Dear design office,

We build inspection lines for cut plastic film and sell about 20 a year. Operators still lay the films in by hand. We want an automatic film feeder: an enclosed, floor-standing machine that takes films singly from a stack and lays each one flat for our line.

The films are polyester, 0.2 mm thick, 140 to 240 mm wide and 250 to 300 mm long. They scratch easily and cling together. A double must never reach the line. We change format a few times a week. One person loads a stack of up to 15 kg. We need at least 15 films a minute and an hour's running between refills. Between refills, no pause may exceed 10 s.

Our suction gripper takes the film 920 mm above the floor. It enters through a window 260 mm wide and 40 mm high, and reaches 100 mm past your rear face. Our frame has two sockets for 16 mm pins, 400 mm apart and 545 mm above the floor.

The space is 1.7 m wide, 1.3 m deep and 2.0 m high. Two people must be able to roll the machine into place, so keep it under 400 kg. The hall is dry and heated, with 220 V single phase (800 W at most) and air at 0.5 MPa.

Guards and emergency stops must follow ISO 14119 and ISO 13850. A power cut must not let anything fall.

Each machine should cost us less than €20,000 to build. There is no budget for tooling.

Regards,
Head of line engineering

The designer's answer:

## What an hour's running means

The largest film weighs 240 × 300 × 0.2 mm × 1.4 g/cm³ = 20 g, so a 15 kg stack holds about 740 films. At 15 a minute that lasts 50 minutes. One stack is not enough; two last 99 minutes.

## Two stacks, one picking place

| Choice | Option | Verdict |
|---|---|---|
| Stacks | One larger stack | 900 films weigh 18 kg, over the loading limit |
| | Two fixed magazines | Two lifts, and heads that also move sideways: four motor axes |
| | Turntable | The second stack arrives end for end, so it must be loaded reversed |
| | **Two magazines on a shuttle** | One lift, three motor axes |
| Head stroke | Servo | Only needed if picking height varies |
| | **Air cylinder** | Enough, because both ends are at 920 mm |
| Format | Motors | Poor value for a few changes a week |
| | **Hand screws** | Self-locking, 2 mm a turn |

The magazines stand 400 mm apart on a 780 mm plate. With overtravel the plate sweeps 1,230 mm, and the frame posts leave 1,350 mm. This sets the 1,470 mm frame.

A lift under the picking place rises through a window in the plate and takes up the magazine's tray. It keeps the top film at 920 mm. The nest is also at 920 mm, so the heads need just one 100 mm stroke. This is where the cost target decides: two guided air cylinders replace a fourth servo.

## One film, not two

Each of two heads has four vacuum cups. A small cylinder tilts the outer pair by 35° about a line in the film, 20 to 70 mm inside the cups depending on film width, so the edge is bent without being stretched. Air jets 1 mm below the top film blow into the gap. Rubber fingers 4 mm above the stack hold back a second sheet. An ioniser faces the stack top, and a double-sheet sensor sits in the nest. If a double arrives, the nest's vacuum holds the lower film while the heads lift the upper one.

One shaft with left- and right-hand threads sets all four side plates. A knob on each magazine moves its front post. The rear post is fixed, so the rear edge of every film lands in the same place.

## Beams above passing magazines

The guide posts reach 975 mm and must pass under the feed beams. The beams are 65 mm deep at their posts, down to 932 mm, so their front 180 mm is thinned to 15 mm. That leaves 7 mm, and 5.5 mm under the feed screw's grease tray. Half of a 12 kg carriage, 60 N, acts 150 mm ahead of the step and bends the nose by F·a³/3EI = 0.12 mm. The cups have 2 mm of spring travel.

Each rail has its own carriage plate, with an arched column across them. The widest film rises between the plates with 6 mm a side.

## Motors against loads

Screw thrust is 2π × torque × 0.9 / lead.

| Axis | Needed | Given |
|---|---|---|
| Shuttle, lead 10 | 70 kg × 2 m/s² = 140 N; about 200 N with friction and rotating parts | 0.64 N·m: 360 N |
| Feed, lead 20 | 12 kg × 5 m/s² = 60 N; about 100 N in all | 0.64 N·m: 180 N, about 175 N after the belt |
| Lift, lead 5 | 23 kg × 9.81 = 226 N | 0.32 N·m: 360 N, about 350 N after the belt, with brake |
| Heads | About 20 N of weight | 2 × 118 N up at 0.5 MPa |
| Peel | Bending the film and lifting the edge cups: about 0.1 N·m | 33 N × 22 mm = 0.7 N·m |

No gearbox is needed: each screw turns at 2,400 rpm at full speed. The shuttle motor drives through a disc coupling. Feed and lift use 1:1 belts, which put the motor beside the screw. The magazines stand almost over the front shuttle rail, so its two guide blocks carry about 310 N each, a small load for size 15. An angular-contact pair locates each screw, and the far bearing floats as the screw warms.

Feed takes 450/800 + 0.8/5 = 0.72 s each way. Four head strokes at 0.35 s, 0.2 s of peeling and 0.3 s for vacuum bring the cycle to about 3.3 s.

## Twenty a year, no tooling

| Pieces | Material | Process and what it asks |
|---|---|---|
| Frame, door bars, gantry posts | 6063-T6 slotted profile | Sawn, drilled, tapped; square cuts |
| Deck, shuttle plate, nest, carriages, column | 6061-T6 plate | Routed, tapped; rounded inside corners |
| Beams, pedestals, blocks, head pieces | 6061-T6 | Milled; plain prisms |
| Magazine side plates | 6061-T6, nickel plated | Milled |
| Guide posts | Stainless 304 flat bar | Sawn, bevelled, tapped |
| Slide tongues, spacers, rod supports | Acetal | Milled |
| Cabinet doors and panels | DC01, 1.5 mm | Laser cut, folded where needed, powder coated |
| Floor, electrical plate | DX51D | Laser cut; plate folded |
| Panes | Polycarbonate, 5 mm | Routed |
| Gantry base | S235 | Sawn, drilled |

Motors, screws, guides, cylinders, valves, cups, locks and controls are bought.

## Stopping, wires and air

While there is current, six glazed doors stay locked until the axes stand. On a stop the drives brake. After 0.3 s their torque is cut, the lift brake drops and the air is dumped. Piloted check valves then hold the heads up, and non-return valves in the ejectors keep the vacuum in the cups.

Cable chains serve the shuttle and the feed carriage. The tubes from column to heads hang in free loops. The electrical plate stands behind key-locked doors and screens the wiring from the lift.

## Building and servicing

1. Bolt up the lower frame; fit feet, casters, cabinet floor and electrical plate.
2. Fit the deck with the lift hung beneath it.
3. Lay the shuttle rails and drive, then fit the plate and magazines.
4. Raise the gantry; add carriage and bench-built heads.
5. Close the roof and guards; wire, pipe, home and teach.

A hatch in the cabinet floor gives access to the lift belt.

## Check against the brief

| Target | Verdict |
|---|---|
| 15 films a minute | Met by calculation, about 18; vacuum times to be tested |
| One hour between refills | Met: 1,480 of the largest films last over 80 minutes |
| Stack change within 10 s | Met by calculation: lift down 1.5 s, shuttle 1.2 s, lift up 1.5 s at most |
| Film sizes | Met: posts set 140 to 242 mm by 250 to 302 mm |
| No doubles, no scratches | To be tested |
| 15 kg stack | Met for the largest films: 226 N against 350 N, and 149 mm of stack in 193 mm. Only 9.5 kg of the smallest fit, which still last 64 minutes a stack |
| Hand-over | Met: film at 920 mm, its edge about 50 mm inside; window and pins as given |
| Space | Met: 1,490 × 1,158 × 1,810 mm over hinges, grips and pins, doors shut. The side doors swing out 810 mm, and screen and emergency stops face sideways: the buyer must still say whether the sides are free |
| Under 400 kg | Estimated at 295 to 340 kg; weigh the first |
| Rolled by two people | To be tested; four 150 kg casters |
| 220 V, 800 W | Met: 500 W/0.85 + 94 W/0.88 = 695 W with all three motors at rated power; the planned moves need less |
| Air at 0.5 MPa | Met: cylinder forces are worked at it |
| ISO 14119, ISO 13850 | Locks and stops provided; to be assessed and tested. The 200 N door magnets let go in a power cut: work out holding force and run-down time before release, or fit locks that need current to open |
| Nothing falls | Lift brake and check valves hold lift and heads, to be tested; a film on the cups would drop as soon as the ejectors stop, so these have non-return valves on their vacuum side and release valves that stay closed without current; how long the cups then hold a film is to be tested |
| €20,000 | Not costed; untooled parts, air heads and hand-set formats serve it. Price the parts list before release |

These weak spots remain:

- Refilling needs a stop, because the doors lock while the machine runs.
- Width changes also need a spanner, to move the edge cups.
- The shuttle's end caps take an estimated 4 J, but 70 kg at 0.4 m/s carries 5.6 J, and the turning parts about 2 J more. They rely on the servo braking in the last 17 mm, which takes about 450 N of its 1,080 N peak. A dead drive doesn't brake, so this stays open: the end caps must give way to shock absorbers, such as the feed's 9 J type.
- The feed limits trip about 1 mm before the shock absorbers, so the absorbers do the stopping. Each takes 9 J; carriage and turning parts bring about 5.8 J, and the drive at its 540 N peak 5.4 J more. Its thrust must be limited to the rated 180 N, which makes 7.6 J in all.
- The head tubes flex at every stroke; their life is to be tested.

design.py (build123d, millimetres) builds the pieces and their assembly, and ends with product, the parts list, where each made piece names the folder of its shop programs. Part 1 of 5:

FILE: design.py
"""Automatic film feeder: a shuttle brings one of two magazines over a stack lift; two vacuum heads peel off the top film and lay it on a nest at the rear."""
import math
from contextlib import contextmanager

from build123d import *


# Frame, of 30-series profile with slot 8
WIDTH, DEPTH, HEIGHT = 1470, 1100, 1650
GRID, POST, SLOT_W, SLOT_LIP, SLOT_DEPTH, CORE_D = 30, 60, 8.2, 2.2, 9, 6.8
CORE_THREAD = 20
CAP_T, CAP_PEG_D, CAP_PEG_L = 2, 6.84, 8  # the end caps' pegs are pushed into the posts' cores
BASE_Z, DECK_Z, DECK_T = 95, 575, 15
PICK_Z = 920  # top of the stack and of the nest
POST_X, POST_Y = (WIDTH - POST) / 2, (DEPTH - POST) / 2
BAY_X, BAY_Y = WIDTH / 2 - POST, DEPTH / 2 - POST
INNER_X, INNER_Y = POST_X - GRID / 2, POST_Y - GRID / 2  # the inner slots
FLOOR_Z, SILL_Z, LINTEL_Z = BASE_Z + GRID, DECK_Z - DECK_T, HEIGHT - GRID
CABINET_H = SILL_Z - GRID - FLOOR_Z
CABINET_Z = FLOOR_Z + CABINET_H / 2
CROSS_X = 275  # cross members under deck and floor
UPRIGHT_X = 265
NICHE_W = 140  # a fixed niche for the controls behind each front post
NICHE_Y, SIDE_UPRIGHT_Y = NICHE_W / 2 - BAY_Y, NICHE_W + GRID / 2 - BAY_Y
BRACKET, BRACKET_T, BRACKET_HOLE = 28, 4, 18
FOOT_PLATE_T, FOOT_AT, CASTER_AT, CASTER_HOLES = 10, (-12, 0), (-100, 40), (74, 46)
WHEEL_D, WHEEL_AT = 65, (0, 16, -50)
FOOT_CORE_SCREWS, FOOT_SLOT_SCREWS = [(15, -15), (15, 15)], [(-45, 15), (-156, -15)]
ROOF_T, TOWER_AT, LAMP_X, LAMP_Y, LAMP_L, LAMP_HOLES = 2, (588, -470), 300, -140, 400, 360
TOWER_D, TOWER_BASE_H, LENS_H = 40, 62, 29

# Glazed doors
DOOR_GAP, PANE_T, PANE_GRIP = 4, 5, 6
DOOR_H, DOOR_Z = LINTEL_Z - SILL_Z - 2 * DOOR_GAP, (LINTEL_Z + SILL_Z) / 2
DOOR_W = {"Front": BAY_X - 1.5 * DOOR_GAP, "Side": 2 * (BAY_Y - DOOR_GAP) - NICHE_W - GRID, "Rear": BAY_X - UPRIGHT_X - GRID / 2 - 2 * DOOR_GAP}
STILE_L = DOOR_H - 2 * GRID
HINGE_Z, HINGE_T, HINGE_SCREW = 433, 5, (GRID + DOOR_GAP) / 2
PULL_AT = {"Front": (85, -19), "Side": (90, -8), "Rear": (60, 0)}  # from the door's free edge and its middle
PULL_CUT, PULL_HOLES = (32, 78), 92
GRIP, GRIP_HOLES, GASKET_CORNER = (14, 230, 20), 190, 40
FRONT_SWITCH_X, CATCH_Z, REAR_SWITCH_Z = 56, 95, (302, -55)
WINDOW_W, WINDOW_H = 2 * UPRIGHT_X - GRID, LINTEL_Z - SILL_Z
OUTLET, OUTLET_Z = (260, 40), PICK_Z + 19  # for the gripper of the next machine, whose guard covers it
NICHE, NICHE_SCREWS, NICHE_EARTH = (WINDOW_H - DOOR_GAP, NICHE_W, 28), (-450, -130, 450), -500  # its places are measured up from its middle
SCREEN, SCREEN_UP, SCREEN_LEAD, SCREEN_HOLES = (200, 128, 36), 230, (-70, 30), (186, 114)
BUTTON_FORWARD, BUTTONS = 30, {"Emergency stop": 0, "Reset button": 80, "Isolator": -290}

# Cabinet; places on its doors are measured from the door's middle
SHEET_T, FLOOR_T, BEND_R, BEND_RELIEF = 1.5, 1, 2, 1.5
HATCH, HATCH_AT, HATCH_LAP = (400, 280), (0, -65), 20  # under the lift's belt
CABINET_DOOR = (DOOR_W["Front"], CABINET_H - 2 * DOOR_GAP, GRID)
CABINET_DOOR_X, CABINET_HINGE_Z = (DOOR_W["Front"] + DOOR_GAP) / 2, 135
LAPPED_H = CABINET_H + 2 * GRID - 4
SIDE_PANEL, SIDE_PANEL_SCREWS = (2 * INNER_Y, LAPPED_H), (-380, 0, 380)
REAR_PANEL, REAR_PANEL_SCREWS = (2 * INNER_X, LAPPED_H), (-640, -200, 200, 640)
LINK_AT, DOCK_AT, GLAND_AT, AIR_INLET_AT = (-570, 110), (0, 170), (-570, -120), (-620, -120)
FAN_AT, FAN_D, FAN_T, FAN_HOLES = (-196, 39), 116, 38, 105
VENT_AT, VENT_CUT, VENT_HOLES = (-193, -105), 116, 128
LATCH_X, LATCH_Y, LATCH_CUT, LATCH_HOLES, SPINDLE_Y, CAM_T, CAM_WASHER_T = 286, -6, (36, 84), 96, 26, 5, 2
CAM_BACK = POST + 0.6  # behind the mullion, with room for the door's folding tolerance
RECESS_AT, RECESS = (-121, 39), (275, 255, 80)
AIR_AXIS_Y, AIR_AXIS_OUT, AIR_PORT_X, AIR_SCREWS = 2, 40, 108, [(-37, 28), (8, 28)]
AIR_VALVE_X, AIR_FILTER_X, AIR_REGULATOR_X, AIR_SWITCH_X = -60, -15, 33, 72
SOCKET_AT, SOCKET_CUT, SOCKET_HOLES, FLAP_PIN = (244, -69), (60, 70), (76, 84), (0, 47, 13)
STUD_L, STUD_HOLE, CLINCH_HOLE, LUG_T, LUG_REACH, EARTH_WASHER_T = 16, 5.95, 5.4, 1.5, 11, 3
FLANGE_EARTH, PLATE_EARTH, SIDE_EARTH, REAR_EARTH, DECK_EARTH, FRAME_EARTH = (240, 15), (440, -110), (0, -60), (-640, 0), (360, 60), (CROSS_X + GRID / 2, -40)
PANEL_Y, PANEL_T, PANEL_GAP = -270, SHEET_T, 4  # the electrical plate stands behind the doors and shuts the lift off from them
PANEL = (1040, CABINET_H - FLOOR_T - PANEL_GAP, 32)
PANEL_SLOT_Y, PANEL_SLOT_L = PANEL[1] / 2 + PANEL_GAP - BRACKET_HOLE, 10
DUCT, DUCT_Y, DUCT_SCREWS = (1020, 40, 60), -176, (-470, 0, 470)
PANEL_SCREW_X, PANEL_SCREW_BACK = CROSS_X + GRID / 2, 20
DRIVE_AT, DRIVE_HOLES = [(-450, 70), (-390, 70), (-330, 70)], 160
FILTER_AT, FILTER_HOLES = (440, 90), 100
DIN_AT, DIN_L, DIN_HOLES = [(230, 90), (230, -100), (-160, 90), (-230, -100)], 280, (-130, 130)  # no device lies behind the mullion

# Guides and ball screws: HGR15 rail, HGH15CA block, 16 mm screw, FK12 support, 6000 bearing
RAIL_H, RAIL_PITCH, RAIL_END, RAIL_SEAT, BLOCK_H, BLOCK_L, BLOCK_W, BLOCK_HOLES = 15, 60, 20, 9.7, 28, 61, 34, 26
BLOCK_THREAD, BLOCK_SCREW_SUNK = 5, 6.5
RAIL_THREAD_ZONE = 0.2  # position of the deck's threads; the long rails are ordered with their holes in 0.3, the rest of the room round an M4
SCREW_L, SHUTTLE_LEAD, FEED_LEAD, LIFT_LEAD = 540, 10, 20, 5
DOWEL_D, DOWEL_L, DOWEL_PROUD, RAIL_W = 4, 12, 3, 15  # each master rail is pushed against a row of dowels, which its blocks pass over
NUT_D, NUT_CIRCLE, NUT_FLANGE, NUT_BLOCK_L, NUT_BLOCK_HOLES = 28, 38, 10, 40, (40, 24)
SUPPORT_D, SUPPORT_CIRCLE, SUPPORT_FLANGE, SUPPORT_L = 36, 44, 10, 28
PEDESTAL_T, PEDESTAL_H, PEDESTAL_EAR, PEDESTAL_HOLES, PEDESTAL_PINS = 15, 35, 18, 84, 62
DIAMOND_D, DIAMOND_LAND, DIAMOND_WAIST = 3.98, 1, 3  # each pedestal stands on one round dowel and one diamond pin
DIAMOND_COLLAR_D, DIAMOND_COLLAR_T, DIAMOND_RECESS_D, DIAMOND_SUNK = 7, 1.8, 7.5, 2  # the pin's collar is captive between deck and pedestal
TAIL_D, TAIL_W, TAIL_FLOAT = 26, 8, 1
BUMPER_HEAD, BUMPER_SHANK = 12, 40
TAIL_JOURNAL = 10.006  # k5, backed by a circlip
PULLEY_Z, PULLEY_D, PULLEY_W, BELT_CENTRES = 37, 37, 20, 65  # HTD 5M, 24 teeth, belt 250
BELT_PULL, BELT_SLACK = 2, 6
COUPLING_Z, INLINE_MOTOR_Z = 39, 90
MOTOR_PLATE_Z, MOTOR_PLATE_T, TENSION_SCREWS = SUPPORT_FLANGE + PEDESTAL_T, 6, [(0, -31), (0, -52)]
SERVO_200 = {"flange": 60, "length": 95, "pilot": 50, "circle": 70, "screw": 5, "shaft": 14, "reach": 30}
SERVO_100 = {"flange": 40, "length": 120, "pilot": 30, "circle": 46, "screw": 4, "shaft": 8, "reach": 25}
SERVO_FLANGE, PLUG_BACK = 6, 18

# Shuttle
MAGAZINE_PITCH, PICK_Y = 400, -100
SHUTTLE_X, SHUTTLE_RANGE = -MAGAZINE_PITCH / 2, (-25, MAGAZINE_PITCH + 25)
SHUTTLE_L, SHUTTLE_FRONT, SHUTTLE_REAR, SHUTTLE_T, SHUTTLE_Z = 780, -380, 345, 15, 660
SHUTTLE_RAIL_L, SHUTTLE_RAIL_Y, SADDLE_X, SADDLE_L = 1120, (-125, 315), 300, 65  # the saddles meet the stops before the blocks do
SHUTTLE_RAIL_PINS = (-540, -180, 180, 540)
SADDLE_H = SHUTTLE_Z - SHUTTLE_T - DECK_Z - BLOCK_H
SHUTTLE_SCREW = (10, 175)  # its shoulder; the whole drive lies under the plate
SHUTTLE_NUT = -445  # from the shoulder
SHUTTLE_NUT_TOP = SHUTTLE_Z - SHUTTLE_T - DECK_Z - PEDESTAL_H
STOP_T, STOP_H, STOP_HOLES, BUMPER_Z = 20, 46, 30, 32
STOP_X = SHUTTLE_X + SHUTTLE_RANGE[1] + SADDLE_X + SADDLE_L / 2 + BUMPER_HEAD + STOP_T / 2
HANDLE_X, HANDLE_Y, HANDLE_HOLES = 370, -275, 176
TOW_T, TOW_SCREWS, KEY_X, KEY_Y, KEY_SCREWS = 5, (-180, 120, 325), 27, -340, (-22, 0, 22)
SETTING_BLOCKS, SETTING_H = [(-366, -338), (54, -338), (358, -338)], 32
SENSOR_Y, SENSOR_X, SENSOR_HOLES, DOG_X = -325, (-26, 86, 103), 28, (-243, 303)  # the limits trip 17 before the stops
SENSOR_H, DOG_GAP = 28, 1  # keepers and setting blocks pass 8 or more over the switches
CHAIN_Y, CHAIN_X, CHAIN_PITCH, CHAIN_BEND, CHAIN_HALF = 500, 320, 34, 36, 11.5
SHUTTLE_CHAIN = (23, 2, 16)  # links: in all, lying as drawn, and as far as the bend ever reaches
CHAIN_R, CHAIN_SCREWS = CHAIN_PITCH / 2 / math.sin(math.radians(CHAIN_BEND / 2)), (36, 52)
CHAIN_PLAY, TOW_BLOCK_H = 0.5, 20
STAND_Y, STAND_L = -445, 400  # behind the door joint
MANIFOLD_AT, MANIFOLD_HOLES, DUMP_AT, DUMP_HOLES = (-92, -448), 70, (-168, -448), 46
GROMMET_D = 32
GROMMETS = {"valves": (-222, -448), "stand": (75, -445), "motor": (60, 233), "chain": (226, 455), "left post": (-185, 455), "right post": (185, 455), "roof": (645, 462),
            "left niche": (-645, -462), "right niche": (645, -462)}

# Magazine, from its middle on the shuttle's top
FILM_W, FILM_L, FORMAT_TRAVEL, FORMAT_LEAD, FILM_T = 140, 300, 50, 2, 0.2
FORMAT_SPARE = 2  # the posts open so far past the largest film
BED_Z, BED_T, GROOVE = 62, 8, 2
GUIDE_T, GUIDE_W, GUIDE_L, GUIDE_Y = 12, 16, 255, (-103, 0, 103)
NOZZLE_Z, NOZZLE_W, NOZZLE_H, NOZZLE_SCREW, JET_Z, JET_D = 232, 18, 32, 12, 27, 0.8  # the jet blows 1 under the top film, the finger stands 4 over it
NOZZLE_Y = GUIDE_Y[2] - (GUIDE_W + NOZZLE_W) / 2
CLIP_Z, TRAY_T, TRAY_W, TRAY_PLAY, FINGER_T = (140, 205), 5, 254, 0.3, 1
ROD_D, ROD_Y, ROD_Z, WIDTH_SCREW_Y, LEAD_NUT_D, ROD_BUSHING_D = 10, 145, 20, 170, 18, 19
LEG_X, LEG_T, LEG_SCREWS, ROD_BUSHING_L = 49, 60, (140, 176), 29
ROD_SUPPORT_X, ROD_SUPPORT_T, ROD_SUPPORT_H, ROD_SUPPORT_SCREWS = (35, 340), 20, 34, (128, 187)
WIDTH_SCREW_END, SLEEVE_D, SLEEVE_L, SLEEVE_SCREW = (ROD_SUPPORT_X[1] + ROD_SUPPORT_T / 2, SHUTTLE_L / 2 + 44), 20, 29, 7.5
SLIDER_Y, SLIDER_L, SLIDER_H, SLIDER_TONGUE, SLIDER_SCREWS = 245, 30, 42, 20, (237, 253)
SLIDE_PLAY, KEEPER_GAP = 0.1, 0.5
PLUNGERS, PLUNGER_L = [(-14, -9), (14, -9)], 12  # they take up the keeper's gap, whatever the plate's thickness
KNOB_X, KNOB_Z, KNOB_BLOCK_Y, KNOB_BLOCK_T, KNOB_BLOCK_HOLES = 26, -35, -272, 14, 26
AMPLIFIER_AT, AMPLIFIER_HOLES = (-26, -272), 34
AIR_RAIL_Y, AIR_RAIL_Z, AIR_RAIL_H, AIR_RAIL_X, AIR_RAIL_PORTS = 225, 110, 25, 110, (-95, -75, 75, 95)
AIR_RAIL_L, AIR_GALLERY = 248, (-10, AIR_RAIL_H / 2)

# Stack lift
LIFT_TRAVEL = 285
TABLE, TABLE_Z = (70, 160, 12), 628
LIFT_SCREW_Z, LIFT_SCREW_L, LIFT_ROD_Y, LIFT_ROD_D = 190, 355, 65, 16
YOKE_Z, YOKE_T, BUSHING_FLANGE = 222, 20, 6
LIFT_ROD_L = TABLE_Z - YOKE_Z - YOKE_T
PILLAR, PILLAR_X, PILLAR_L, PILLAR_SENSORS = 20, 63, SILL_Z - LIFT_SCREW_Z + SUPPORT_FLANGE, (40, 345)
PILLAR_SENSOR_Y = -5.5  # table down and upper limit: their screws pass beside the pillar's end threads
TAIL_BLOCK_HOLES, LIFT_STOP_Y, LIFT_STOP_GAP = 60, (47, 31), 1

# Gantry and feed axis
FEED_TRAVEL, FEED_OVERRUN = 450, 4  # then a shock absorber gives 10 more
GANTRY_X, GANTRY_Y, RISER_H, GANTRY_BASE_T = 185, 434, 93, 15
GANTRY_BASE_Z = DECK_Z + RISER_H
PILOT_D, PILOT_L, CLOCK_D, CLOCK_AT = 8, 20, 3, (41.3, 11.3)  # the dowels in a post's faced ends
BEAM_Z, BEAM_H, BEAM_FRONT, BEAM_STEP, BEAM_L, NOSE_H, NOSE_HOLES = 932, 65, -80, 100, 600, 15, 16
BEAM_TOP, BEAM_Y, BEAM_INSIDE = BEAM_Z + BEAM_H, BEAM_FRONT + BEAM_L / 2, GANTRY_X - GRID / 2
GANTRY_POST_L, FEED_RAIL_PINS = BEAM_Z - GANTRY_BASE_Z - GANTRY_BASE_T, (-40, 140, 320, 500)
FEED_SCREW = (-234, BEAM_FRONT + SCREW_L, 1005)  # its shoulder
FEED_NUT, FEED_NUT_TOP = -478, BEAM_TOP + BLOCK_H - FEED_SCREW[2]
FEED_PLATE_Y, FEED_PLATE_SCREWS = FEED_SCREW[1] + SUPPORT_FLANGE + PEDESTAL_T / 2, (950, 970)
DRIP_TRAY, DRIP_TRAY_Y, DRIP_TRAY_SCREWS, DRIP_SCREW_Z = (360, 60, 48), 280, (-120, 100), 30
NOSE_TRAY, NOSE_TRAY_Y, NOSE_TRAY_SCREWS, NOSE_SCREW_Z = (188, 66, 19), 14, (-25, 45), 11.5  # where the magazines pass under the screw
NOSE_TRAY_Z = BEAM_Z + DRIP_TRAY[2] + 0.5
BUFFER_X, BUFFER_Z, BUFFER_W, BUFFER_ROD, BUFFER_L = -155, FEED_SCREW[2], 22, 18, 70
BUFFER_BLOCK_Y, BUFFER_BLOCK_T, BUFFER_BLOCK_SCREWS = 494, 20, (945, 978)
STRIKER_Y, STRIKER_L, STRIKER_H, STRIKER_HOLES = -20, 32, 28, 18
FEED_SENSOR_Y, FLAG_Y, FLAG_SCREWS = (15, 53, 499), 32, (140, 155)
FLAG_T, FLAG_W, FLAG_ROOT, FLAG_TIP, FLAG_DROP = 3, 20, 130, 236, 52  # at both stations the flag leaves the limit switch free
TIE_Y, TIE_T, TIE_FOOT, TIE_SCREWS_Z, RIB_X, RIB_SCREW_Z = GANTRY_Y - 1.5 * GRID, 12, 888, (899, 920), 68, 898
NEST, NEST_Y, NEST_SENSORS = (250, 320, 12), PICK_Y + FEED_TRAVEL, [(-18, -60), (18, -60)]
NEST_Z = PICK_Z - NEST[2]
NEST_TIE_SCREWS, NEST_RIB_SCREW = (-40, 40), 80
NEST_GROOVE, NEST_GROOVE_AT, NEST_PORT_Y, NEST_EJECTOR_Y = (6, 230, 1), (52, 25), -40, -142  # vacuum holds the film where it is laid
CARRIAGE_Y, CARRIAGE_L, CARRIAGE_T, CARRIAGE_Z, BLOCK_PITCH = -3, 124, 12, BEAM_TOP + BLOCK_H, 63
CARRIAGE_INSIDE, CARRIAGE_OUTSIDE = 126, GANTRY_X + BLOCK_W / 2 + 1  # the widest film rises between the two carriages
COLUMN, COLUMN_Y, COLUMN_FOOT, COLUMN_SCREWS, SHOULDER_H = (140, 12, 288), 10, (130, 166), (137, 159), 85
ARCH = [(45, 3), (100, 43), (115, 43), (COLUMN_FOOT[0], 13)]  # the column bridges the peeled film with 10 to spare
COLUMN_Z = CARRIAGE_Z + CARRIAGE_T
FEED_CHAIN_AT, FEED_CHAIN, CHAIN_POST_L, CHAIN_WAY_D = (148, 146), (15, 8, 14), 55, 20
FEED_CHAIN_Z = COLUMN_Z + CHAIN_POST_L + CHAIN_HALF  # its upper run
SHELF, SHELF_Y, SHELF_SCREWS = (40, 20, 3), (-140, 505), (-10, 230, 490)
SHELF_Z = round(FEED_CHAIN_Z - 2 * CHAIN_R - CHAIN_HALF - SHELF[2])
ARM_T, ARM_L, ARM_H, ARM_Z, ARM_SCREWS = 16, 146, 124, PICK_Z + 247, (-45, 0, 45)
TUBE_WAY, TUBE_WAY_D, REED_Y, REED_Z = (28, 106), 18, 34, 19
EJECTOR_AT, EJECTOR_HOLES, ISLAND_Z = [(-52, 183), (52, 163)], 50, 45  # up the column

# Head, from the middle of the film at the cups' lips
HEAD_STROKE = 100
LIP_Z = PICK_Z + HEAD_STROKE
CYLINDER_X, CYLINDER_T, CYLINDER_Z, CYLINDER_HOLES, TOOL_HOLES = 26, 36, 72, (30, 100), (18, 64)
CYLINDER_PORTS, SPEED_VALVE_H = (12, 108), 22
CUP_PLATE_Z, CUP_PLATE_T, CUP_PLATE_Y, INNER_CUP, EDGE_CUP = 46, 10, 56, (14, 48), (55, 85)  # all cups lie on the shortest film
HEAD_TIE, HEAD_TIE_SCREWS = (40, 40, 6), 24
CHEEK_T, CHEEK_SCREWS, LEVER_Y, LEVER_SCREWS = 8, (25, 36), 69, (51, 59)
BAR_Z, BAR_T, BAR_W, STEM_HOLE, INNER_STEM, EDGE_STEM, BARB = 22, 8, 16, 8.5, 63, 40, 7
PEEL_PIVOT, PEEL_PIN, PEEL_ANCHOR, PEEL_ANGLE, PEEL_STROKE = (35, 0), (73, 12), (66, 125), 35, 20  # the pivot lies in the film
TRACK_R, ROLLER_D, ROLLER_ANGLES = 16, 6, (67, 112)
ROLLERS = [(PEEL_PIVOT[0] + TRACK_R * math.cos(math.radians(a)), TRACK_R * math.sin(math.radians(a))) for a in ROLLER_ANGLES]
PEEL_LENGTH = math.dist(PEEL_PIN, PEEL_ANCHOR)

# Metric screws
PITCH = {3: 0.5, 4: 0.7, 5: 0.8, 6: 1, 8: 1.25, 12: 1, 16: 2}
CLEAR = {3: 3.4, 4: 4.5, 5: 5.5, 6: 6.6, 8: 9}
COUNTERBORE = {3: 6.2, 4: 7.8, 5: 9.5, 6: 11, 8: 14}
SUNK = {d: d + 0.5 for d in CLEAR}
LEAD_IN = 0.5
WAY = {"+X": (1, 0, 0), "-X": (-1, 0, 0), "+Y": (0, 1, 0), "-Y": (0, -1, 0), "+Z": (0, 0, 1), "-Z": (0, 0, -1)}
BOTH, MIDDLE = (-1, 1), [(0, 0)]
STANDING, HANGING = (Align.CENTER, Align.CENTER, Align.MIN), (Align.CENTER, Align.CENTER, Align.MAX)


# ---------------------------------------------------------------- Patterns and features

def corners(a, b=None, about=MIDDLE):
    """The corners of an a x b rectangle about each point; two points if a or b is 0."""
    b = a if b is None else b
    return [(u + i, v + j) for u, v in about for i in sorted({-a / 2, a / 2}) for j in sorted({-b / 2, b / 2})]


def bolt_circle(d, about=MIDDLE):
    return corners(d / math.sqrt(2), about=about)


def rail_holes(length):
    return [length / 2 - u for u in range(RAIL_END, length, RAIL_PITCH)]


def side(sign, axis):
    return ("+" if sign > 0 else "-") + axis


def facing(origin, z, x=None):
    """A place whose z and x point the named ways."""
    return Plane(origin, x_dir=WAY[x or ("+Y" if z[1] == "X" else "+X")], z_dir=WAY[z]).location


def spots(face, level, points):
    """Places on the face that looks the named way; the points give the other two coordinates in x, y, z order."""
    k = "XYZ".index(face[1])
    return [facing((*p[:k], level, *p[k:]), face) for p in points]


def block(x0, x1, y0, y1, z0, z1, mode=Mode.ADD):
    with Locations(((x0 + x1) / 2, (y0 + y1) / 2, (z0 + z1) / 2)):
        Box(abs(x1 - x0), abs(y1 - y0), abs(z1 - z0), mode=mode)


def pad(w, h, r, z0, z1, about=MIDDLE, mode=Mode.ADD):
    """A rounded rectangle about each point, extruded from z0 to z1."""
    with BuildSketch(Plane.XY.offset(z0)) as outline:
        with Locations(*about):
            RectangleRounded(w, h, r)
    extrude(outline.sketch, z1 - z0, mode=mode)


def prism(points, z0, z1, r=0, plane=Plane.XY, mode=Mode.ADD):
    """An outline with its corners rounded by r, extruded from z0 to z1 off the plane."""
    with BuildSketch(plane.offset(z0)) as outline:
        Polygon(*points, align=None)
        if r:
            fillet(outline.vertices(), r)
    extrude(outline.sketch, z1 - z0, dir=plane.z_dir, mode=mode)


def mirrored(half):
    """A whole outline from its right half."""
    return half + [(-u, v) for u, v in reversed(half)]


def turned(points, mode=Mode.ADD):
    """An outline of (radius, z), revolved about z."""
    with BuildSketch(Plane.XZ) as outline:
        Polygon(*points, align=None)
    revolve(outline.sketch, Axis.Z, mode=mode)


def boss(face, level, points, d, height):
    with Locations(*spots(face, level, points)):
        Cylinder(d / 2, height, align=STANDING)


def hexagon(across, z0, z1, mode=Mode.ADD):
    with BuildSketch(Plane.XY.offset(z0)) as outline:
        RegularPolygon(across / 2, 6, major_radius=False)
    extrude(outline.sketch, z1 - z0, mode=mode)


def drill(face, level, points, d, depth):
    with Locations(*spots(face, level, points)):
        Cylinder(d / 2, depth, align=HANGING, mode=Mode.SUBTRACT)


def tap(face, level, points, d, depth):
    """Blind threads, with the tap drill three pitches deeper. A through thread is drilled at its major diameter."""
    drill(face, level, points, d, depth)
    drill(face, level, points, round(d - PITCH[d], 1), depth + 3 * PITCH[d])


def counterbore(face, level, points, d, depth):
    """Clearance holes with room for the heads of ISO 4762 screws."""
    drill(face, level, points, CLEAR[d], depth)
    drill(face, level, points, COUNTERBORE[d], SUNK[d])


def seat(face, level, points, d, depth):
    """Fitted bores, H7, with a lead-in."""
    drill(face, level, points, d, depth)
    with Locations(*spots(face, level, points)):
        Cone(d / 2, d / 2 + LEAD_IN, LEAD_IN, align=HANGING, mode=Mode.SUBTRACT)


def dowel_hole(face, level, points, d, depth):
    """Blind reamed holes, with the drill 3 deeper."""
    seat(face, level, points, d, depth)
    drill(face, level, points, d - 0.1, depth + 3)


def profile_section(across, deep=1, closed=False):
    """Slotted profile of across x deep cells; closed: the slot that looks to -y has a skin over it."""
    chamber = [(SLOT_W / 2, -SLOT_LIP), (8.25, -SLOT_LIP), (8.25, -5), (4.25, -SLOT_DEPTH)]
    void = mirrored([(4.5, -12.8), (4.5, -9.3), (9, -4.8), (9, 4.8), (4.5, 9.3), (4.5, 12.8)])
    with BuildSketch() as section:
        RectangleRounded(across * GRID, deep * GRID, 2)
        for turn, count, reach in ((0, across, deep), (90, deep, across), (180, across, deep), (270, deep, across)):
            half = chamber[1:] if closed and turn == 180 else [(SLOT_W / 2, 0), *chamber]
            with Locations(Rot(0, 0, turn) * Pos(0, reach * GRID / 2)), GridLocations(GRID, 0, count, 1):
                Polygon(*mirrored(half[::-1]), align=None, mode=Mode.SUBTRACT)
        with GridLocations(GRID, GRID, across, deep):
            Circle(CORE_D / 2, mode=Mode.SUBTRACT)
        if across > 1:
            with GridLocations(GRID, GRID, across - 1, deep):
                Polygon(*void, mode=Mode.SUBTRACT)
        if deep > 1:
            with GridLocations(GRID, GRID, across, deep - 1):
                Polygon(*void, rotation=90, mode=Mode.SUBTRACT)
            Rectangle(28, 28, rotation=45, mode=Mode.SUBTRACT)
    return section.sketch


def channel(plane, width, depth, length, t):
    """Sheet bent to a U: its face on z = 0, its legs down."""
    with BuildSketch(plane) as section:
        with Locations((0, -depth)):
            RectangleRounded(width, 2 * depth, BEND_R + t)
            RectangleRounded(width - 2 * t, 2 * (depth - t), BEND_R, mode=Mode.SUBTRACT)
            Rectangle(width, depth, align=(Align.CENTER, Align.MAX), mode=Mode.SUBTRACT)
    extrude(section.sketch, length / 2, both=True)


def tray(w, h, depth, t=SHEET_T):
    """Sheet with four flanges and relieved corners."""
    corner = 2 * (BEND_R + t + BEND_RELIEF)
    channel(Plane.XZ, w, depth, h - corner, t)
    channel(Plane.YZ, h, depth, w - corner, t)


DECK_SCREWS = corners(2 * INNER_X, 600) + corners(800, 2 * INNER_Y) + corners(2 * PANEL_SCREW_X, 0)
ROOF_SCREWS = corners(2 * INNER_X, 600) + corners(800, 2 * INNER_Y)
FLOOR_SCREWS = corners(1100, 2 * INNER_Y)
DEVICE_SCREWS = corners(0, DRIVE_HOLES, DRIVE_AT) + corners(0, FILTER_HOLES, [FILTER_AT])
DIN_SCREWS = [(x + u, y) for x, y in DIN_AT for u in DIN_HOLES]
DUCT_HOLES = [(x, DUCT_Y) for x in DUCT_SCREWS]
HATCH_SCREWS = corners(HATCH[0] + HATCH_LAP, HATCH[1] - 2 * HATCH_LAP, [HATCH_AT])
LAMP_AT = corners(2 * LAMP_X, 0, [(0, LAMP_Y)])
SADDLES = [(s * SADDLE_X, y) for y in SHUTTLE_RAIL_Y for s in BOTH]
STOPS = [(s * STOP_X, y) for y in SHUTTLE_RAIL_Y for s in BOTH]
PEDESTAL_Z = (-SCREW_L - PEDESTAL_T / 2, SUPPORT_FLANGE + PEDESTAL_T / 2, INLINE_MOTOR_Z - PEDESTAL_T / 2)
PEDESTALS = [(SHUTTLE_SCREW[0] + z, SHUTTLE_SCREW[1]) for z in PEDESTAL_Z]
PEDESTAL_SCREWS, PEDESTAL_DOWELS = corners(0, PEDESTAL_HOLES, PEDESTALS), corners(0, PEDESTAL_PINS, PEDESTALS)
ROUND_PINS, DIAMOND_PINS = PEDESTAL_DOWELS[::2], PEDESTAL_DOWELS[1::2]
SHUTTLE_RAIL_SCREWS = [(x, y) for x in rail_holes(SHUTTLE_RAIL_L) for y in SHUTTLE_RAIL_Y]
SHUTTLE_DATUM = [(x, SHUTTLE_RAIL_Y[0] + (RAIL_W + DOWEL_D) / 2) for x in SHUTTLE_RAIL_PINS]
FEED_DATUM = [((RAIL_W + DOWEL_D) / 2, y) for y in FEED_RAIL_PINS]
SHUTTLE_NUT_SCREWS = corners(*NUT_BLOCK_HOLES[::-1], [(SHUTTLE_SCREW[0] + SHUTTLE_NUT - NUT_BLOCK_L / 2 - SHUTTLE_X, SHUTTLE_SCREW[1])])
HANDLES = corners(2 * HANDLE_X, 0, [(0, HANDLE_Y)])
MAGAZINES = corners(MAGAZINE_PITCH, 0, [(0, PICK_Y)])
LIFT_RODS, PILLARS = corners(0, 2 * LIFT_ROD_Y), corners(2 * PILLAR_X, 2 * LIFT_ROD_Y)
RISER_SCREWS = corners(2 * CROSS_X, 2 * GRID, [(0, GANTRY_Y)])
GANTRY_SCREWS = corners(2 * GANTRY_X, 2 * GRID, [(0, GANTRY_Y)])
FEED_BLOCKS = corners(2 * GANTRY_X, BLOCK_PITCH, [(0, CARRIAGE_Y)])
FEED_NUT_SCREWS = corners(*NUT_BLOCK_HOLES, [(FEED_SCREW[0], FEED_SCREW[1] + FEED_NUT - NUT_BLOCK_L / 2)])
NEST_SCREWS = [(x, TIE_Y - TIE_T / 2 - NEST_Y) for x in NEST_TIE_SCREWS] + corners(2 * RIB_X, 0, [(0, TIE_Y + NEST_RIB_SCREW - NEST_Y)])
NEST_PORTS = corners(2 * NEST_GROOVE_AT[0], 0, [(0, NEST_PORT_Y)])
STRIKER_SCREWS = corners(0, STRIKER_HOLES, [(BUFFER_X, STRIKER_Y)])
FEED_ANCHOR_SCREWS = [(FEED_CHAIN_AT[0], FEED_CHAIN_AT[1] + y) for y in CHAIN_SCREWS]
CHAIN_POSTS = [(x, y + (FEED_CHAIN[0] - 2 * FEED_CHAIN[1] - 180 / CHAIN_BEND) * CHAIN_PITCH) for x, y in FEED_ANCHOR_SCREWS]
BED_SCREWS = [(LEG_X, s * y) for s in BOTH for y in LEG_SCREWS]


# ---------------------------------------------------------------- Frame and guard

def cut_profile(length, across=1, deep=1, closed=False, tapped=()):
    """A length of profile along z; the cores named in tapped get M8 at both ends."""
    with BuildPart() as bar:
        extrude(profile_section(across, deep, closed), length, dir=WAY["+Z"])
        if tapped:
            drill("-Z", 0, tapped, 8, CORE_THREAD)
            drill("+Z", length, tapped, 8, CORE_THREAD)
    return bar.part


def make_post():
    with BuildPart() as post:
        add(cut_profile(HEIGHT - BASE_Z, 2, 2))
        drill("-Z", 0, FOOT_CORE_SCREWS, 8, CORE_THREAD)
    return post.part


def make_front_rail():
    return cut_profile(2 * BAY_X, 2)


def make_side_rail():
    return cut_profile(2 * BAY_Y, 2)


def core_screw_holes(face, points):
    """For M8 screws into the core of a profile that butts on the far side; their heads bear on the slot's floor."""
    drill(face, GRID / 2, points, CLEAR[8], GRID)
    drill(face, GRID / 2, points, COUNTERBORE[8], SLOT_DEPTH)


def make_rear_rail():
    with BuildPart() as rail:
        add(make_front_rail())
        core_screw_holes("+Y", corners(0, 2 * UPRIGHT_X, [(GRID / 2, BAY_X)]))
    return rail.part


def make_niche_rail():
    with BuildPart() as rail:  # drilled at both ends, it serves as sill and lintel on either side
        add(make_side_rail())
        core_screw_holes("+Y", corners(0, -2 * SIDE_UPRIGHT_Y, [(GRID / 2, BAY_Y)]))
    return rail.part


def make_upright():
    return cut_profile(WINDOW_H, tapped=MIDDLE)


def make_window_rail():
    return cut_profile(WINDOW_W)  # shut in by the frame and keyed by the pane


def make_mullion():
    return cut_profile(CABINET_H)  # the cabinet latches close behind it


def make_stand():
    return cut_profile(STAND_L)


def make_stile():
    return cut_profile(STILE_L, closed=True, tapped=MIDDLE)


def make_hinge_stile():
    with BuildPart() as stile:
        add(make_stile())
        drill("-Y", -GRID / 2, corners(0, GRID, corners(0, 2 * HINGE_Z, [(0, STILE_L / 2)])), CLEAR[6], SLOT_LIP)
    return stile.part


def make_grip_stile():
    with BuildPart() as stile:
        add(make_stile())
        drill("-Y", -GRID / 2, corners(0, GRIP_HOLES, [(0, STILE_L / 2)]), CLEAR[4], GRID)
    return stile.part


def door_rail(length):
    with BuildPart() as rail:
        add(cut_profile(length, closed=True))
        core_screw_holes("+X", [(0, GRID / 2), (0, length - GRID / 2)])
    return rail.part


def make_front_door_rail():
    return door_rail(DOOR_W["Front"])


def make_side_door_rail():
    return door_rail(DOOR_W["Side"])


def make_rear_door_rail():
    return door_rail(DOOR_W["Rear"])


def door_pane(kind, pull=True):
    with BuildPart() as pane:
        pad(DOOR_W[kind] - 2 * (GRID - PANE_GRIP), STILE_L + 2 * PANE_GRIP, 2, -PANE_T / 2, PANE_T / 2)
        if pull:
            at = [(DOOR_W[kind] / 2 - PULL_AT[kind][0], PULL_AT[kind][1])]
            pad(*PULL_CUT, 5, -PANE_T, PANE_T, at, Mode.SUBTRACT)
            drill("+Z", PANE_T / 2, corners(0, PULL_HOLES, at), CLEAR[4], PANE_T)
    return pane.part


def make_front_pane():
    return door_pane("Front")


def make_side_pane():
    return door_pane("Side")


def make_rear_pane():
    return door_pane("Rear")


def make_service_pane():
    return door_pane("Rear", pull=False)


def make_outlet_pane():
    with BuildPart() as pane:
        pad(WINDOW_W + 2 * PANE_GRIP, WINDOW_H - 2 * (GRID - PANE_GRIP), 2, -PANE_T / 2, PANE_T / 2)
        pad(*OUTLET, 4.5, -PANE_T, PANE_T, [(0, OUTLET_Z - DOOR_Z)], Mode.SUBTRACT)
    return pane.part


def niche(s, buttons):
    """For the left (-1) or right (1) side: x points up, the flanges outward."""
    with BuildPart() as panel:
        channel(Plane.YZ, NICHE[1], NICHE[2], NICHE[0], SHEET_T)
        flange_holes(NICHE, NICHE_SCREWS, GRID / 2)
        sheet_holes([(NICHE_EARTH, -s * BUTTON_FORWARD)], STUD_HOLE)
        sheet_holes([(BUTTONS[name], -s * BUTTON_FORWARD) for name in buttons], 22.5)  # IEC 60947-5-1 22 mm buttons
    return panel.part


def make_stop_panel():
    return niche(-1, ["Emergency stop"])


def make_control_panel():
    with BuildPart() as panel:
        add(niche(1, BUTTONS))
        sheet_holes([(SCREEN_UP + SCREEN_LEAD[0], -SCREEN_LEAD[1])], 20)
        sheet_holes(corners(*SCREEN_HOLES, [(SCREEN_UP, 0)]), CLEAR[4])
    return panel.part


def notched(x, y, x_in, y_in):
    """A rectangle of half sizes x, y whose corners are cut back to x_in, y_in."""
    return mirrored([(x_in, -y), (x_in, -y_in), (x, -y_in), (x, y_in), (x_in, y_in), (x_in, y)])


def make_roof():
    with BuildPart() as roof:
        prism(notched(POST_X, POST_Y, BAY_X - 2, BAY_Y - 2), 0, ROOF_T, 3)
        drill("+Z", ROOF_T, ROOF_SCREWS, CLEAR[6], ROOF_T)
        drill("+Z", ROOF_T, corners(LAMP_HOLES, 0, LAMP_AT), CLEAR[4], ROOF_T)
        drill("+Z", ROOF_T, [TOWER_AT], 16.5, ROOF_T)
    return roof.part


def make_foot_plate():
    t = FOOT_PLATE_T
    with BuildPart() as plate:
        prism([(-170, -29), (29, -29), (29, 29), (-45, 76), (-170, 76)], -t / 2, t / 2, 4)
        drill("+Z", t / 2, FOOT_CORE_SCREWS, CLEAR[8], t)
        drill("+Z", t / 2, FOOT_SLOT_SCREWS, CLEAR[6], t)
        drill("+Z", t / 2, corners(*CASTER_HOLES, [CASTER_AT]), 6, t)
        drill("+Z", t / 2, [FOOT_AT], 16, t)
    return plate.part


# ---------------------------------------------------------------- Cabinet

def sheet_holes(points, d):
    drill("+Z", 0, points, d, SHEET_T)


def sheet_window(size, at):
    pad(*size, 2, -SHEET_T, 0, [at], Mode.SUBTRACT)


def flange_holes(size, along, back, d=CLEAR[6]):
    """Holes in line through both long flanges of a tray, so far back from its face."""
    drill("+Y", size[1] / 2, [(x, -back) for x in along], d, size[1])


def flange_stud_hole(size, hand):
    drill("-Y", -size[1] / 2, [(hand * FLANGE_EARTH[0], -FLANGE_EARTH[1])], STUD_HOLE, SHEET_T)


def cabinet_door(hand):
    """The door that is hinged on the left (-1) or right (1)."""
    latch = (-hand * LATCH_X, LATCH_Y)
    with BuildPart() as door:
        tray(*CABINET_DOOR)
        sheet_holes(corners(0, GRID, corners(0, 2 * CABINET_HINGE_Z, [(hand * (CABINET_DOOR[0] - GRID) / 2, 0)])), CLEAR[6])
        flange_stud_hole(CABINET_DOOR, hand)
        sheet_window(LATCH_CUT, latch)
        sheet_holes(corners(0, LATCH_HOLES, [latch]), CLEAR[4])
    return door.part


def make_fan_door():
    with BuildPart() as door:
        add(cabinet_door(-1))
        sheet_holes([FAN_AT], FAN_D)
        sheet_window((VENT_CUT, VENT_CUT), VENT_AT)
        sheet_holes(corners(FAN_HOLES, about=[FAN_AT]) + corners(VENT_HOLES, about=[VENT_AT]), CLEAR[4])
    return door.part


def make_air_door():
    with BuildPart() as door:
        add(cabinet_door(1))
        sheet_window((RECESS[0] - 2 * SHEET_T, RECESS[1] - 2 * SHEET_T), RECESS_AT)
        sheet_window(SOCKET_CUT, SOCKET_AT)
        sheet_holes(corners(*SOCKET_HOLES, [SOCKET_AT]), CLEAR[4])
    return door.part


def make_air_recess():
    with BuildPart() as recess:  # fitted with its flanges to the door, which turns y over
        tray(*RECESS)
        sheet_holes(corners(2 * AIR_PORT_X, 0, [(0, -AIR_AXIS_Y)]), 22)
        sheet_holes([(x, -y - AIR_AXIS_Y) for x, y in AIR_SCREWS], CLEAR[5])
    return recess.part


def make_latch_cam():
    with BuildPart() as cam:
        pad(58, 22, 8, -CAM_T / 2, CAM_T / 2, [(17, 0)])
        Box(8, 8, CAM_T, mode=Mode.SUBTRACT)
    return cam.part


def lapped_panel(size, screws, earth):
    """It lies on the outside of the frame."""
    with BuildPart() as panel:
        pad(*size, 4, -SHEET_T, 0)
        sheet_holes(corners(0, CABINET_H + GRID, [(x, 0) for x in screws]), CLEAR[6])
        sheet_holes([earth], STUD_HOLE)
    return panel.part


def make_side_panel():
    return lapped_panel(SIDE_PANEL, SIDE_PANEL_SCREWS, SIDE_EARTH)


def make_rear_panel():
    with BuildPart() as panel:
        add(lapped_panel(REAR_PANEL, REAR_PANEL_SCREWS, REAR_EARTH))
        sheet_holes([LINK_AT, DOCK_AT], 22.5)
        sheet_holes([GLAND_AT, AIR_INLET_AT], 16.5)
    return panel.part


def make_cabinet_floor():
    corner = [(INNER_X, BAY_Y - GRID), (BAY_X - 2, BAY_Y - GRID), (BAY_X - 2, BAY_Y - 2), (BAY_X - GRID, BAY_Y - 2), (BAY_X - GRID, POST_Y - 5)]
    with BuildPart() as floor:  # it closes round each post and its brackets
        prism(mirrored([(x, -y) for x, y in reversed(corner)] + corner), 0, FLOOR_T, 2)
        pad(92, 64, 2, 0, FLOOR_T, [(0, -POST_Y)], Mode.SUBTRACT)
        pad(*HATCH, 10, 0, FLOOR_T, [HATCH_AT], Mode.SUBTRACT)
        drill("+Z", FLOOR_T, FLOOR_SCREWS + corners(2 * PANEL_SCREW_X, 0, [(0, PANEL_Y + PANEL_SCREW_BACK)]), CLEAR[6], FLOOR_T)
        drill("+Z", FLOOR_T, HATCH_SCREWS, CLINCH_HOLE, FLOOR_T)
    return floor.part


def make_floor_hatch():
    with BuildPart() as hatch:  # it slides out rearward from under the pulleys
        pad(*(v + 2 * HATCH_LAP for v in HATCH), 5, 0, FLOOR_T, [HATCH_AT])
        drill("+Z", FLOOR_T, HATCH_SCREWS, CLEAR[4], FLOOR_T)
    return hatch.part


def make_electrical_plate():
    with BuildPart() as plate:
        channel(Plane.YZ, PANEL[1], PANEL[2], PANEL[0], PANEL_T)
        drill("-Y", -PANEL[1] / 2, mirrored([(PANEL_SCREW_X, -PANEL_SCREW_BACK)]), CLEAR[6], PANEL_T)
        with BuildSketch():
            with Locations(*mirrored([(PANEL_SCREW_X, PANEL_SLOT_Y)])):
                SlotOverall(PANEL_SLOT_L, CLEAR[6], rotation=90)
        extrude(amount=-PANEL_T, mode=Mode.SUBTRACT)
        drill("+Z", 0, DEVICE_SCREWS + DIN_SCREWS + DUCT_HOLES, CLINCH_HOLE, PANEL_T)
        drill("+Z", 0, [PLATE_EARTH], STUD_HOLE, PANEL_T)
    return plate.part


def make_deck():
    t, lift = DECK_T, [(0, PICK_Y)]
    bushings = corners(0, 2 * LIFT_ROD_Y, lift)
    with BuildPart() as deck:
        prism(notched(POST_X - 2, POST_Y - 2, BAY_X - 3, BAY_Y - 3), 0, t, 7)
        counterbore("+Z", t, DECK_SCREWS, 6, t)
        counterbore("+Z", t, corners(2 * PILLAR_X, 2 * LIFT_ROD_Y, lift), 8, t)
        seat("+Z", t, bushings, NUT_D, t)  # LMF16L ball bushings
        drill("+Z", t, GROMMETS.values(), GROMMET_D, t)
        dowel_hole("+Z", t, SHUTTLE_DATUM, DOWEL_D, DOWEL_L - DOWEL_PROUD)
        dowel_hole("+Z", t, ROUND_PINS, DOWEL_D, DOWEL_L / 2)
        drill("+Z", t, DIAMOND_PINS, DIAMOND_RECESS_D, DIAMOND_SUNK)
        dowel_hole("+Z", t - DIAMOND_SUNK, DIAMOND_PINS, DOWEL_D, DOWEL_L / 2)
        drill("+Z", t, corners(0, SENSOR_HOLES, [(x, SENSOR_Y) for x in SENSOR_X]), 3, t)
        drill("+Z", t, SHUTTLE_RAIL_SCREWS + [(CHAIN_X - x, CHAIN_Y) for x in CHAIN_SCREWS], 4, t)
        drill("+Z", t, bolt_circle(NUT_CIRCLE, bushings) + corners(MANIFOLD_HOLES, 0, [MANIFOLD_AT]) + corners(DUMP_HOLES, 0, [DUMP_AT]), 4, t)
        drill("+Z", t, corners(TAIL_BLOCK_HOLES, 0, lift) + corners(0, STOP_HOLES, STOPS), 5, t)
        drill("+Z", t, PEDESTAL_SCREWS + RISER_SCREWS + [DECK_EARTH] + corners(GRID + 2 * BRACKET_HOLE, 0, [(0, STAND_Y)]), 6, t)
    return deck.part


# ---------------------------------------------------------------- Screw drives: z along the screw, y away from what carries it

def pedestal(top):
    ear = PEDESTAL_EAR - PEDESTAL_H
    with BuildPart() as stand:
        prism(mirrored([(52, -PEDESTAL_H), (52, ear), (31, ear), (31, top)]), 0, PEDESTAL_T, 4.5)
        drill("+Y", ear, corners(PEDESTAL_HOLES, 0, [(0, PEDESTAL_T / 2)]), CLEAR[6], PEDESTAL_EAR)
        dowel_hole("-Y", -PEDESTAL_H, corners(PEDESTAL_PINS, 0, [(0, PEDESTAL_T / 2)]), DOWEL_D, DOWEL_L / 2 + 1)
    return stand.part


def support_seat():
    """For the pilot and screws of an FK12 support unit."""
    seat("-Z", 0, MIDDLE, SUPPORT_D, PEDESTAL_T)
    drill("-Z", 0, bolt_circle(SUPPORT_CIRCLE), 4, PEDESTAL_T)


def tail_seat():
    """For a 6000 bearing, whose outer ring floats as the screw warms."""
    seat("+Z", PEDESTAL_T, MIDDLE, TAIL_D, TAIL_W + TAIL_FLOAT)
    drill("+Z", PEDESTAL_T, MIDDLE, 23, PEDESTAL_T)


def servo_seat(face, level, servo, depth, at=MIDDLE):
    seat(face, level, at, servo["pilot"], depth)
    drill(face, level, bolt_circle(servo["circle"], at), servo["screw"], depth)


def make_bearing_pedestal():
    with BuildPart() as stand:
        add(pedestal(26))
        support_seat()
    return stand.part


def make_tail_pedestal():
    with BuildPart() as stand:
        add(pedestal(22))
        tail_seat()
    return stand.part


def make_motor_pedestal():
    with BuildPart() as stand:
        add(pedestal(32))
        servo_seat("+Z", PEDESTAL_T, SERVO_200, PEDESTAL_T)
    return stand.part


def nut_block(top):
    with BuildPart() as housing:
        prism(mirrored([(26, -20), (26, top)]), -NUT_BLOCK_L, 0, 1)
        seat("+Z", 0, MIDDLE, NUT_D, NUT_BLOCK_L)  # DIN 69051 nut, 16 mm
        tap("+Z", 0, bolt_circle(NUT_CIRCLE), 5, 12)
        tap("+Y", top, corners(*NUT_BLOCK_HOLES, [(0, -NUT_BLOCK_L / 2)]), 5, 12)
    return housing.part


def make_shuttle_nut_block():
    return nut_block(SHUTTLE_NUT_TOP)


def make_feed_nut_block():
    return nut_block(FEED_NUT_TOP)


def motor_plate(servo):
    """It slides on its slots: outward to tension the belt, inward to let it over a flange."""
    with BuildPart() as plate:
        prism(mirrored([(30, -63), (30, BELT_CENTRES + servo["flange"] / 2 + 2)]), 0, MOTOR_PLATE_T, 3)
        with BuildSketch():
            with Locations((0, (BELT_SLACK - BELT_PULL) / 2)):
                SlotCenterToCenter(BELT_SLACK + BELT_PULL, SUPPORT_D + 1, rotation=90)
                with Locations(*TENSION_SCREWS):
                    SlotCenterToCenter(BELT_SLACK + BELT_PULL, CLEAR[5], rotation=90)
        extrude(amount=MOTOR_PLATE_T, mode=Mode.SUBTRACT)
        servo_seat("-Z", 0, servo, MOTOR_PLATE_T, [(0, BELT_CENTRES)])
    return plate.part


def make_feed_motor_plate():
    return motor_plate(SERVO_200)


def make_lift_motor_plate():
    return motor_plate(SERVO_100)


# ---------------------------------------------------------------- Stack lift

def make_lift_base():
    with BuildPart() as base:
        prism(mirrored([(78, -76), (78, 76), (25, 76), (25, 39)]), 0, PEDESTAL_T, 6)
        support_seat()
        drill("-Z", 0, TENSION_SCREWS, 5, PEDESTAL_T)
        drill("-Z", 0, [p[::-1] for p in PILLARS], CLEAR[8], PEDESTAL_T)
    return base.part


def make_lift_pillar():
    with BuildPart() as pillar:
        Box(PILLAR, PILLAR, PILLAR_L, align=STANDING)
        tap("-Z", 0, MIDDLE, 8, 19)
        tap("+Z", PILLAR_L, MIDDLE, 8, 15.5)
        drill("+X", PILLAR / 2, corners(0, SENSOR_HOLES, [(PILLAR_SENSOR_Y, z) for z in PILLAR_SENSORS]), 3, PILLAR)
    return pillar.part


def make_lift_tail_block():
    with BuildPart() as tail:
        pad(78, 40, 4, 0, PEDESTAL_T)
        tail_seat()
        drill("+Z", PEDESTAL_T, corners(TAIL_BLOCK_HOLES, 0), CLEAR[5], PEDESTAL_T)
    return tail.part

def make_lift_yoke():
    with BuildPart() as yoke:
        pad(40, TABLE[1], 5, 0, YOKE_T)
        seat("+Z", YOKE_T, MIDDLE, NUT_D, YOKE_T)
        drill("+Z", YOKE_T, bolt_circle(NUT_CIRCLE), 5, YOKE_T)
        drill("+Z", YOKE_T, LIFT_RODS, CLEAR[8], YOKE_T)
        drill("+Z", YOKE_T, [p for y in LIFT_STOP_Y for p in corners(0, 2 * y)], 8, YOKE_T)
    return yoke.part


def make_lift_table():
    with BuildPart() as table:
        pad(*TABLE[:2], 8, 0, TABLE[2])
        counterbore("+Z", TABLE[2], LIFT_RODS, 8, TABLE[2])
    return table.part


# ---------------------------------------------------------------- Shuttle and magazines

def make_shuttle_plate():
    t = SHUTTLE_T

    def each_magazine(points):
        return [(x + u, y + v) for x, y in MAGAZINES for u, v in points]

    with BuildPart() as plate:
        prism(mirrored([(SHUTTLE_L / 2, SHUTTLE_FRONT), (SHUTTLE_L / 2, SHUTTLE_REAR)]), -t, 0, 5)
        pad(TABLE[0] + 50, TABLE[1] + 60, 10, -t, 0, MAGAZINES, Mode.SUBTRACT)
        pad(SLIDER_TONGUE, SLIDER_L + FORMAT_TRAVEL + FORMAT_SPARE, 4.5, -t, 0, each_magazine([(0, (FORMAT_TRAVEL - FORMAT_SPARE) / 2 - SLIDER_Y)]), Mode.SUBTRACT)
        drill("+Z", 0, corners(BLOCK_HOLES, about=SADDLES), CLEAR[4], t)
        drill("+Z", 0, corners(BLOCK_HOLES, about=SADDLES), COUNTERBORE[4], BLOCK_SCREW_SUNK)
        counterbore("+Z", 0, each_magazine(corners(KNOB_BLOCK_HOLES, 0, [(KNOB_X, KNOB_BLOCK_Y)])), 4, t)
        counterbore("+Z", 0, SHUTTLE_NUT_SCREWS + SETTING_BLOCKS, 5, t)
        drill("+Z", 0, corners(0, HANDLE_HOLES, HANDLES), CLEAR[8], t)
        drill("+Z", 0, each_magazine(corners(AMPLIFIER_HOLES, 0, [AMPLIFIER_AT])), 3, t)
        drill("+Z", 0, corners(2 * KEY_X, 0, [(0, KEY_Y + y) for y in KEY_SCREWS]), 4, t)
        drill("+Z", 0, [p for x in ROD_SUPPORT_X for y in ROD_SUPPORT_SCREWS for p in corners(2 * x, 2 * y, [(0, PICK_Y)])], 5, t)
        drill("+Z", 0, each_magazine([(0, y) for y in SLIDER_SCREWS]) + [(0, y) for y in TOW_SCREWS], 5, t)
        drill("+Z", 0, each_magazine(corners(2 * AIR_RAIL_X, 0, [(0, AIR_RAIL_Y)])) + [(x, SENSOR_Y) for x in DOG_X], 6, t)
    return plate.part


def make_saddle():
    with BuildPart() as saddle:
        pad(SADDLE_L, BLOCK_W, 2, 0, SADDLE_H)
        drill("+Z", SADDLE_H, corners(BLOCK_HOLES), CLEAR[4], SADDLE_H)
    return saddle.part


def make_end_stop():
    with BuildPart() as stop:
        prism(mirrored([(24, 0), (24, STOP_H)]), -STOP_T / 2, STOP_T / 2, 3, Plane.YZ)
        drill("+X", STOP_T / 2, [(0, BUMPER_Z)], 8, STOP_T)
        counterbore("+Z", STOP_H, corners(0, STOP_HOLES), 5, STOP_H)
    return stop.part


def make_tow_arm():
    with BuildPart() as arm:
        prism(mirrored([(GRID / 2, SHUTTLE_FRONT + 2), (GRID / 2, CHAIN_Y + 15)]), 0, TOW_T, 2)
        drill("+Z", TOW_T, [(0, y) for y in TOW_SCREWS], CLEAR[5], TOW_T)
        drill("+Z", TOW_T, corners(CHAIN_SCREWS[1] - CHAIN_SCREWS[0], 0, [(0, CHAIN_Y)]), 4, TOW_T)
    return arm.part


def make_tow_key():
    with BuildPart() as key:
        pad(2 * KEY_X - GRID, 70, 2, 0, TOW_T)
        drill("+Z", TOW_T, [(0, y) for y in KEY_SCREWS], CLEAR[4], TOW_T)
    return key.part


def make_tow_block():
    with BuildPart() as spacer:
        pad(GRID, GRID, 2, 0, TOW_BLOCK_H)
        drill("+Z", TOW_BLOCK_H, corners(CHAIN_SCREWS[1] - CHAIN_SCREWS[0], 0), CLEAR[4], TOW_BLOCK_H)
    return spacer.part


def make_setting_block():
    with BuildPart() as gauge:  # a pin in its hole finds the stations when the axis is taught
        pad(20, 20, 2, -SETTING_H, 0)
        tap("+Z", 0, MIDDLE, 5, 9)
        drill("-Y", -10, [(0, -20)], 8.5, 20)
    return gauge.part


def make_side_plate():
    x0, x1, y, notch_x, notch_y = 15, 100, 190, TABLE[0] / 2 + 3, TABLE[1] / 2 + 4
    with BuildPart() as plate:
        prism([(x0, -y), (x1, -y), (x1, y), (x0, y), (x0, notch_y), (notch_x, notch_y), (notch_x, -notch_y), (x0, -notch_y)], -BED_T, 0, 6)
        block(FILM_W / 2, FILM_W / 2 + GUIDE_T + 0.1, -y, y, -GROOVE, 0, Mode.SUBTRACT)
        drill("+Z", 0, [((FILM_W + GUIDE_T) / 2, v) for v in GUIDE_Y], CLEAR[6], BED_T)
        counterbore("+Z", 0, BED_SCREWS, 5, BED_T)
    return plate.part


def make_slide_leg():
    top, middle = BED_Z - BED_T, sum(LEG_SCREWS) / 2
    with BuildPart() as leg:
        prism([(middle - 26, 4), (middle + 26, 4), (middle + 26, top), (middle - 26, top)], -LEG_T / 2, LEG_T / 2, 2, Plane.YZ)
        seat("+X", LEG_T / 2, [(ROD_Y, ROD_Z)], ROD_BUSHING_D, LEG_T)  # two LM10UU
        seat("+X", LEG_T / 2, [(WIDTH_SCREW_Y, ROD_Z)], LEAD_NUT_D, LEG_T)
        tap("+Z", top, [(0, y) for y in LEG_SCREWS], 5, 16)
    return leg.part


def make_rod_support():
    y0, y1, t, h = ROD_SUPPORT_SCREWS[0] - 8, ROD_SUPPORT_SCREWS[1] + 8, ROD_SUPPORT_T, ROD_SUPPORT_H
    with BuildPart() as support:
        prism([(y0, 0), (y1, 0), (y1, h), (y0, h)], -t / 2, t / 2, 2, Plane.YZ)
        seat("+X", t / 2, [(ROD_Y, ROD_Z), (WIDTH_SCREW_Y, ROD_Z)], ROD_D, t)
        counterbore("+Z", h, [(0, y) for y in ROD_SUPPORT_SCREWS], 5, h)
        drill("+Z", h, [(0, ROD_Y)], 4, h - ROD_Z)
    return support.part


def make_guide_post():
    t, top = GUIDE_T / 2, GUIDE_L
    with BuildPart() as post:  # the film lies on its -x side, where the top is bevelled to lead the stack in
        prism([(-t, 0), (t, 0), (t, top), (t - 4, top), (-t, top - 26)], -GUIDE_W / 2, GUIDE_W / 2, 0, Plane.XZ)
        tap("-Z", 0, MIDDLE, 6, 12)
        drill("+Y", GUIDE_W / 2, [(0, NOZZLE_Z + NOZZLE_SCREW - BED_Z + GROOVE)], 4, GUIDE_W)
    return post.part


def make_nozzle():
    with BuildPart() as nozzle:
        Box(GUIDE_T, NOZZLE_W, NOZZLE_H, align=STANDING)
        drill("+Y", NOZZLE_W / 2, [(0, NOZZLE_SCREW)], CLEAR[4], NOZZLE_W)
        tap("+X", GUIDE_T / 2, [(0, JET_Z)], 5, 6)
        drill("+X", GUIDE_T / 2, [(0, JET_Z)], JET_D, GUIDE_T)
    return nozzle.part


def make_separator_finger():
    with BuildPart() as finger:  # its soft tip reaches 3 over the stack's edge: it flicks the film as the peel begins, and bends aside when a stack goes in
        prism([(-9, -3), (-4, -8), (6, -8), (6, 8), (-4, 8), (-9, 3)], 0, FINGER_T, 1.5)
    return finger.part


def make_post_bar():
    h = BED_Z - SLIDER_H
    with BuildPart() as bar:
        prism(mirrored([(13, FILM_L / 2 - 15), (13, SLIDER_Y + SLIDER_L / 2)]), -h, 0, 2)
        block(-13, 13, FILM_L / 2, FILM_L / 2 + GUIDE_T + 0.1, -GROOVE, 0, Mode.SUBTRACT)
        drill("+Z", 0, [(0, (FILM_L + GUIDE_T) / 2)], CLEAR[6], h)
        counterbore("+Z", 0, [(0, y) for y in SLIDER_SCREWS], 5, h)
    return bar.part


def make_bar_spacer():
    with BuildPart() as spacer:
        pad(36, SLIDER_L, 2, 0, SLIDER_H)
        drill("+Z", SLIDER_H, [(0, y - SLIDER_Y) for y in SLIDER_SCREWS], CLEAR[5], SLIDER_H)
    return spacer.part


def make_slide_tongue():
    h = SHUTTLE_T + KEEPER_GAP
    with BuildPart() as tongue:
        pad(SLIDER_TONGUE - 2 * SLIDE_PLAY, SLIDER_L, 5, -h, 0)
        drill("+Z", 0, [(0, y - SLIDER_Y) for y in SLIDER_SCREWS], CLEAR[5], h)
    return tongue.part


def make_keeper():
    top, foot = -SHUTTLE_T - KEEPER_GAP, KNOB_Z - 14
    with BuildPart() as keeper:
        prism([(-20, foot), (KNOB_X + 15, foot), (KNOB_X + 15, top), (-20, top)], -SLIDER_L / 2, SLIDER_L / 2, 2, Plane.XZ)
        seat("+Y", SLIDER_L / 2, [(KNOB_X, KNOB_Z)], LEAD_NUT_D, SLIDER_L)
        tap("+Z", top, [(0, y - SLIDER_Y) for y in SLIDER_SCREWS], 5, 11)
        tap("+Z", top, PLUNGERS, 5, PLUNGER_L + 1.5)
    return keeper.part
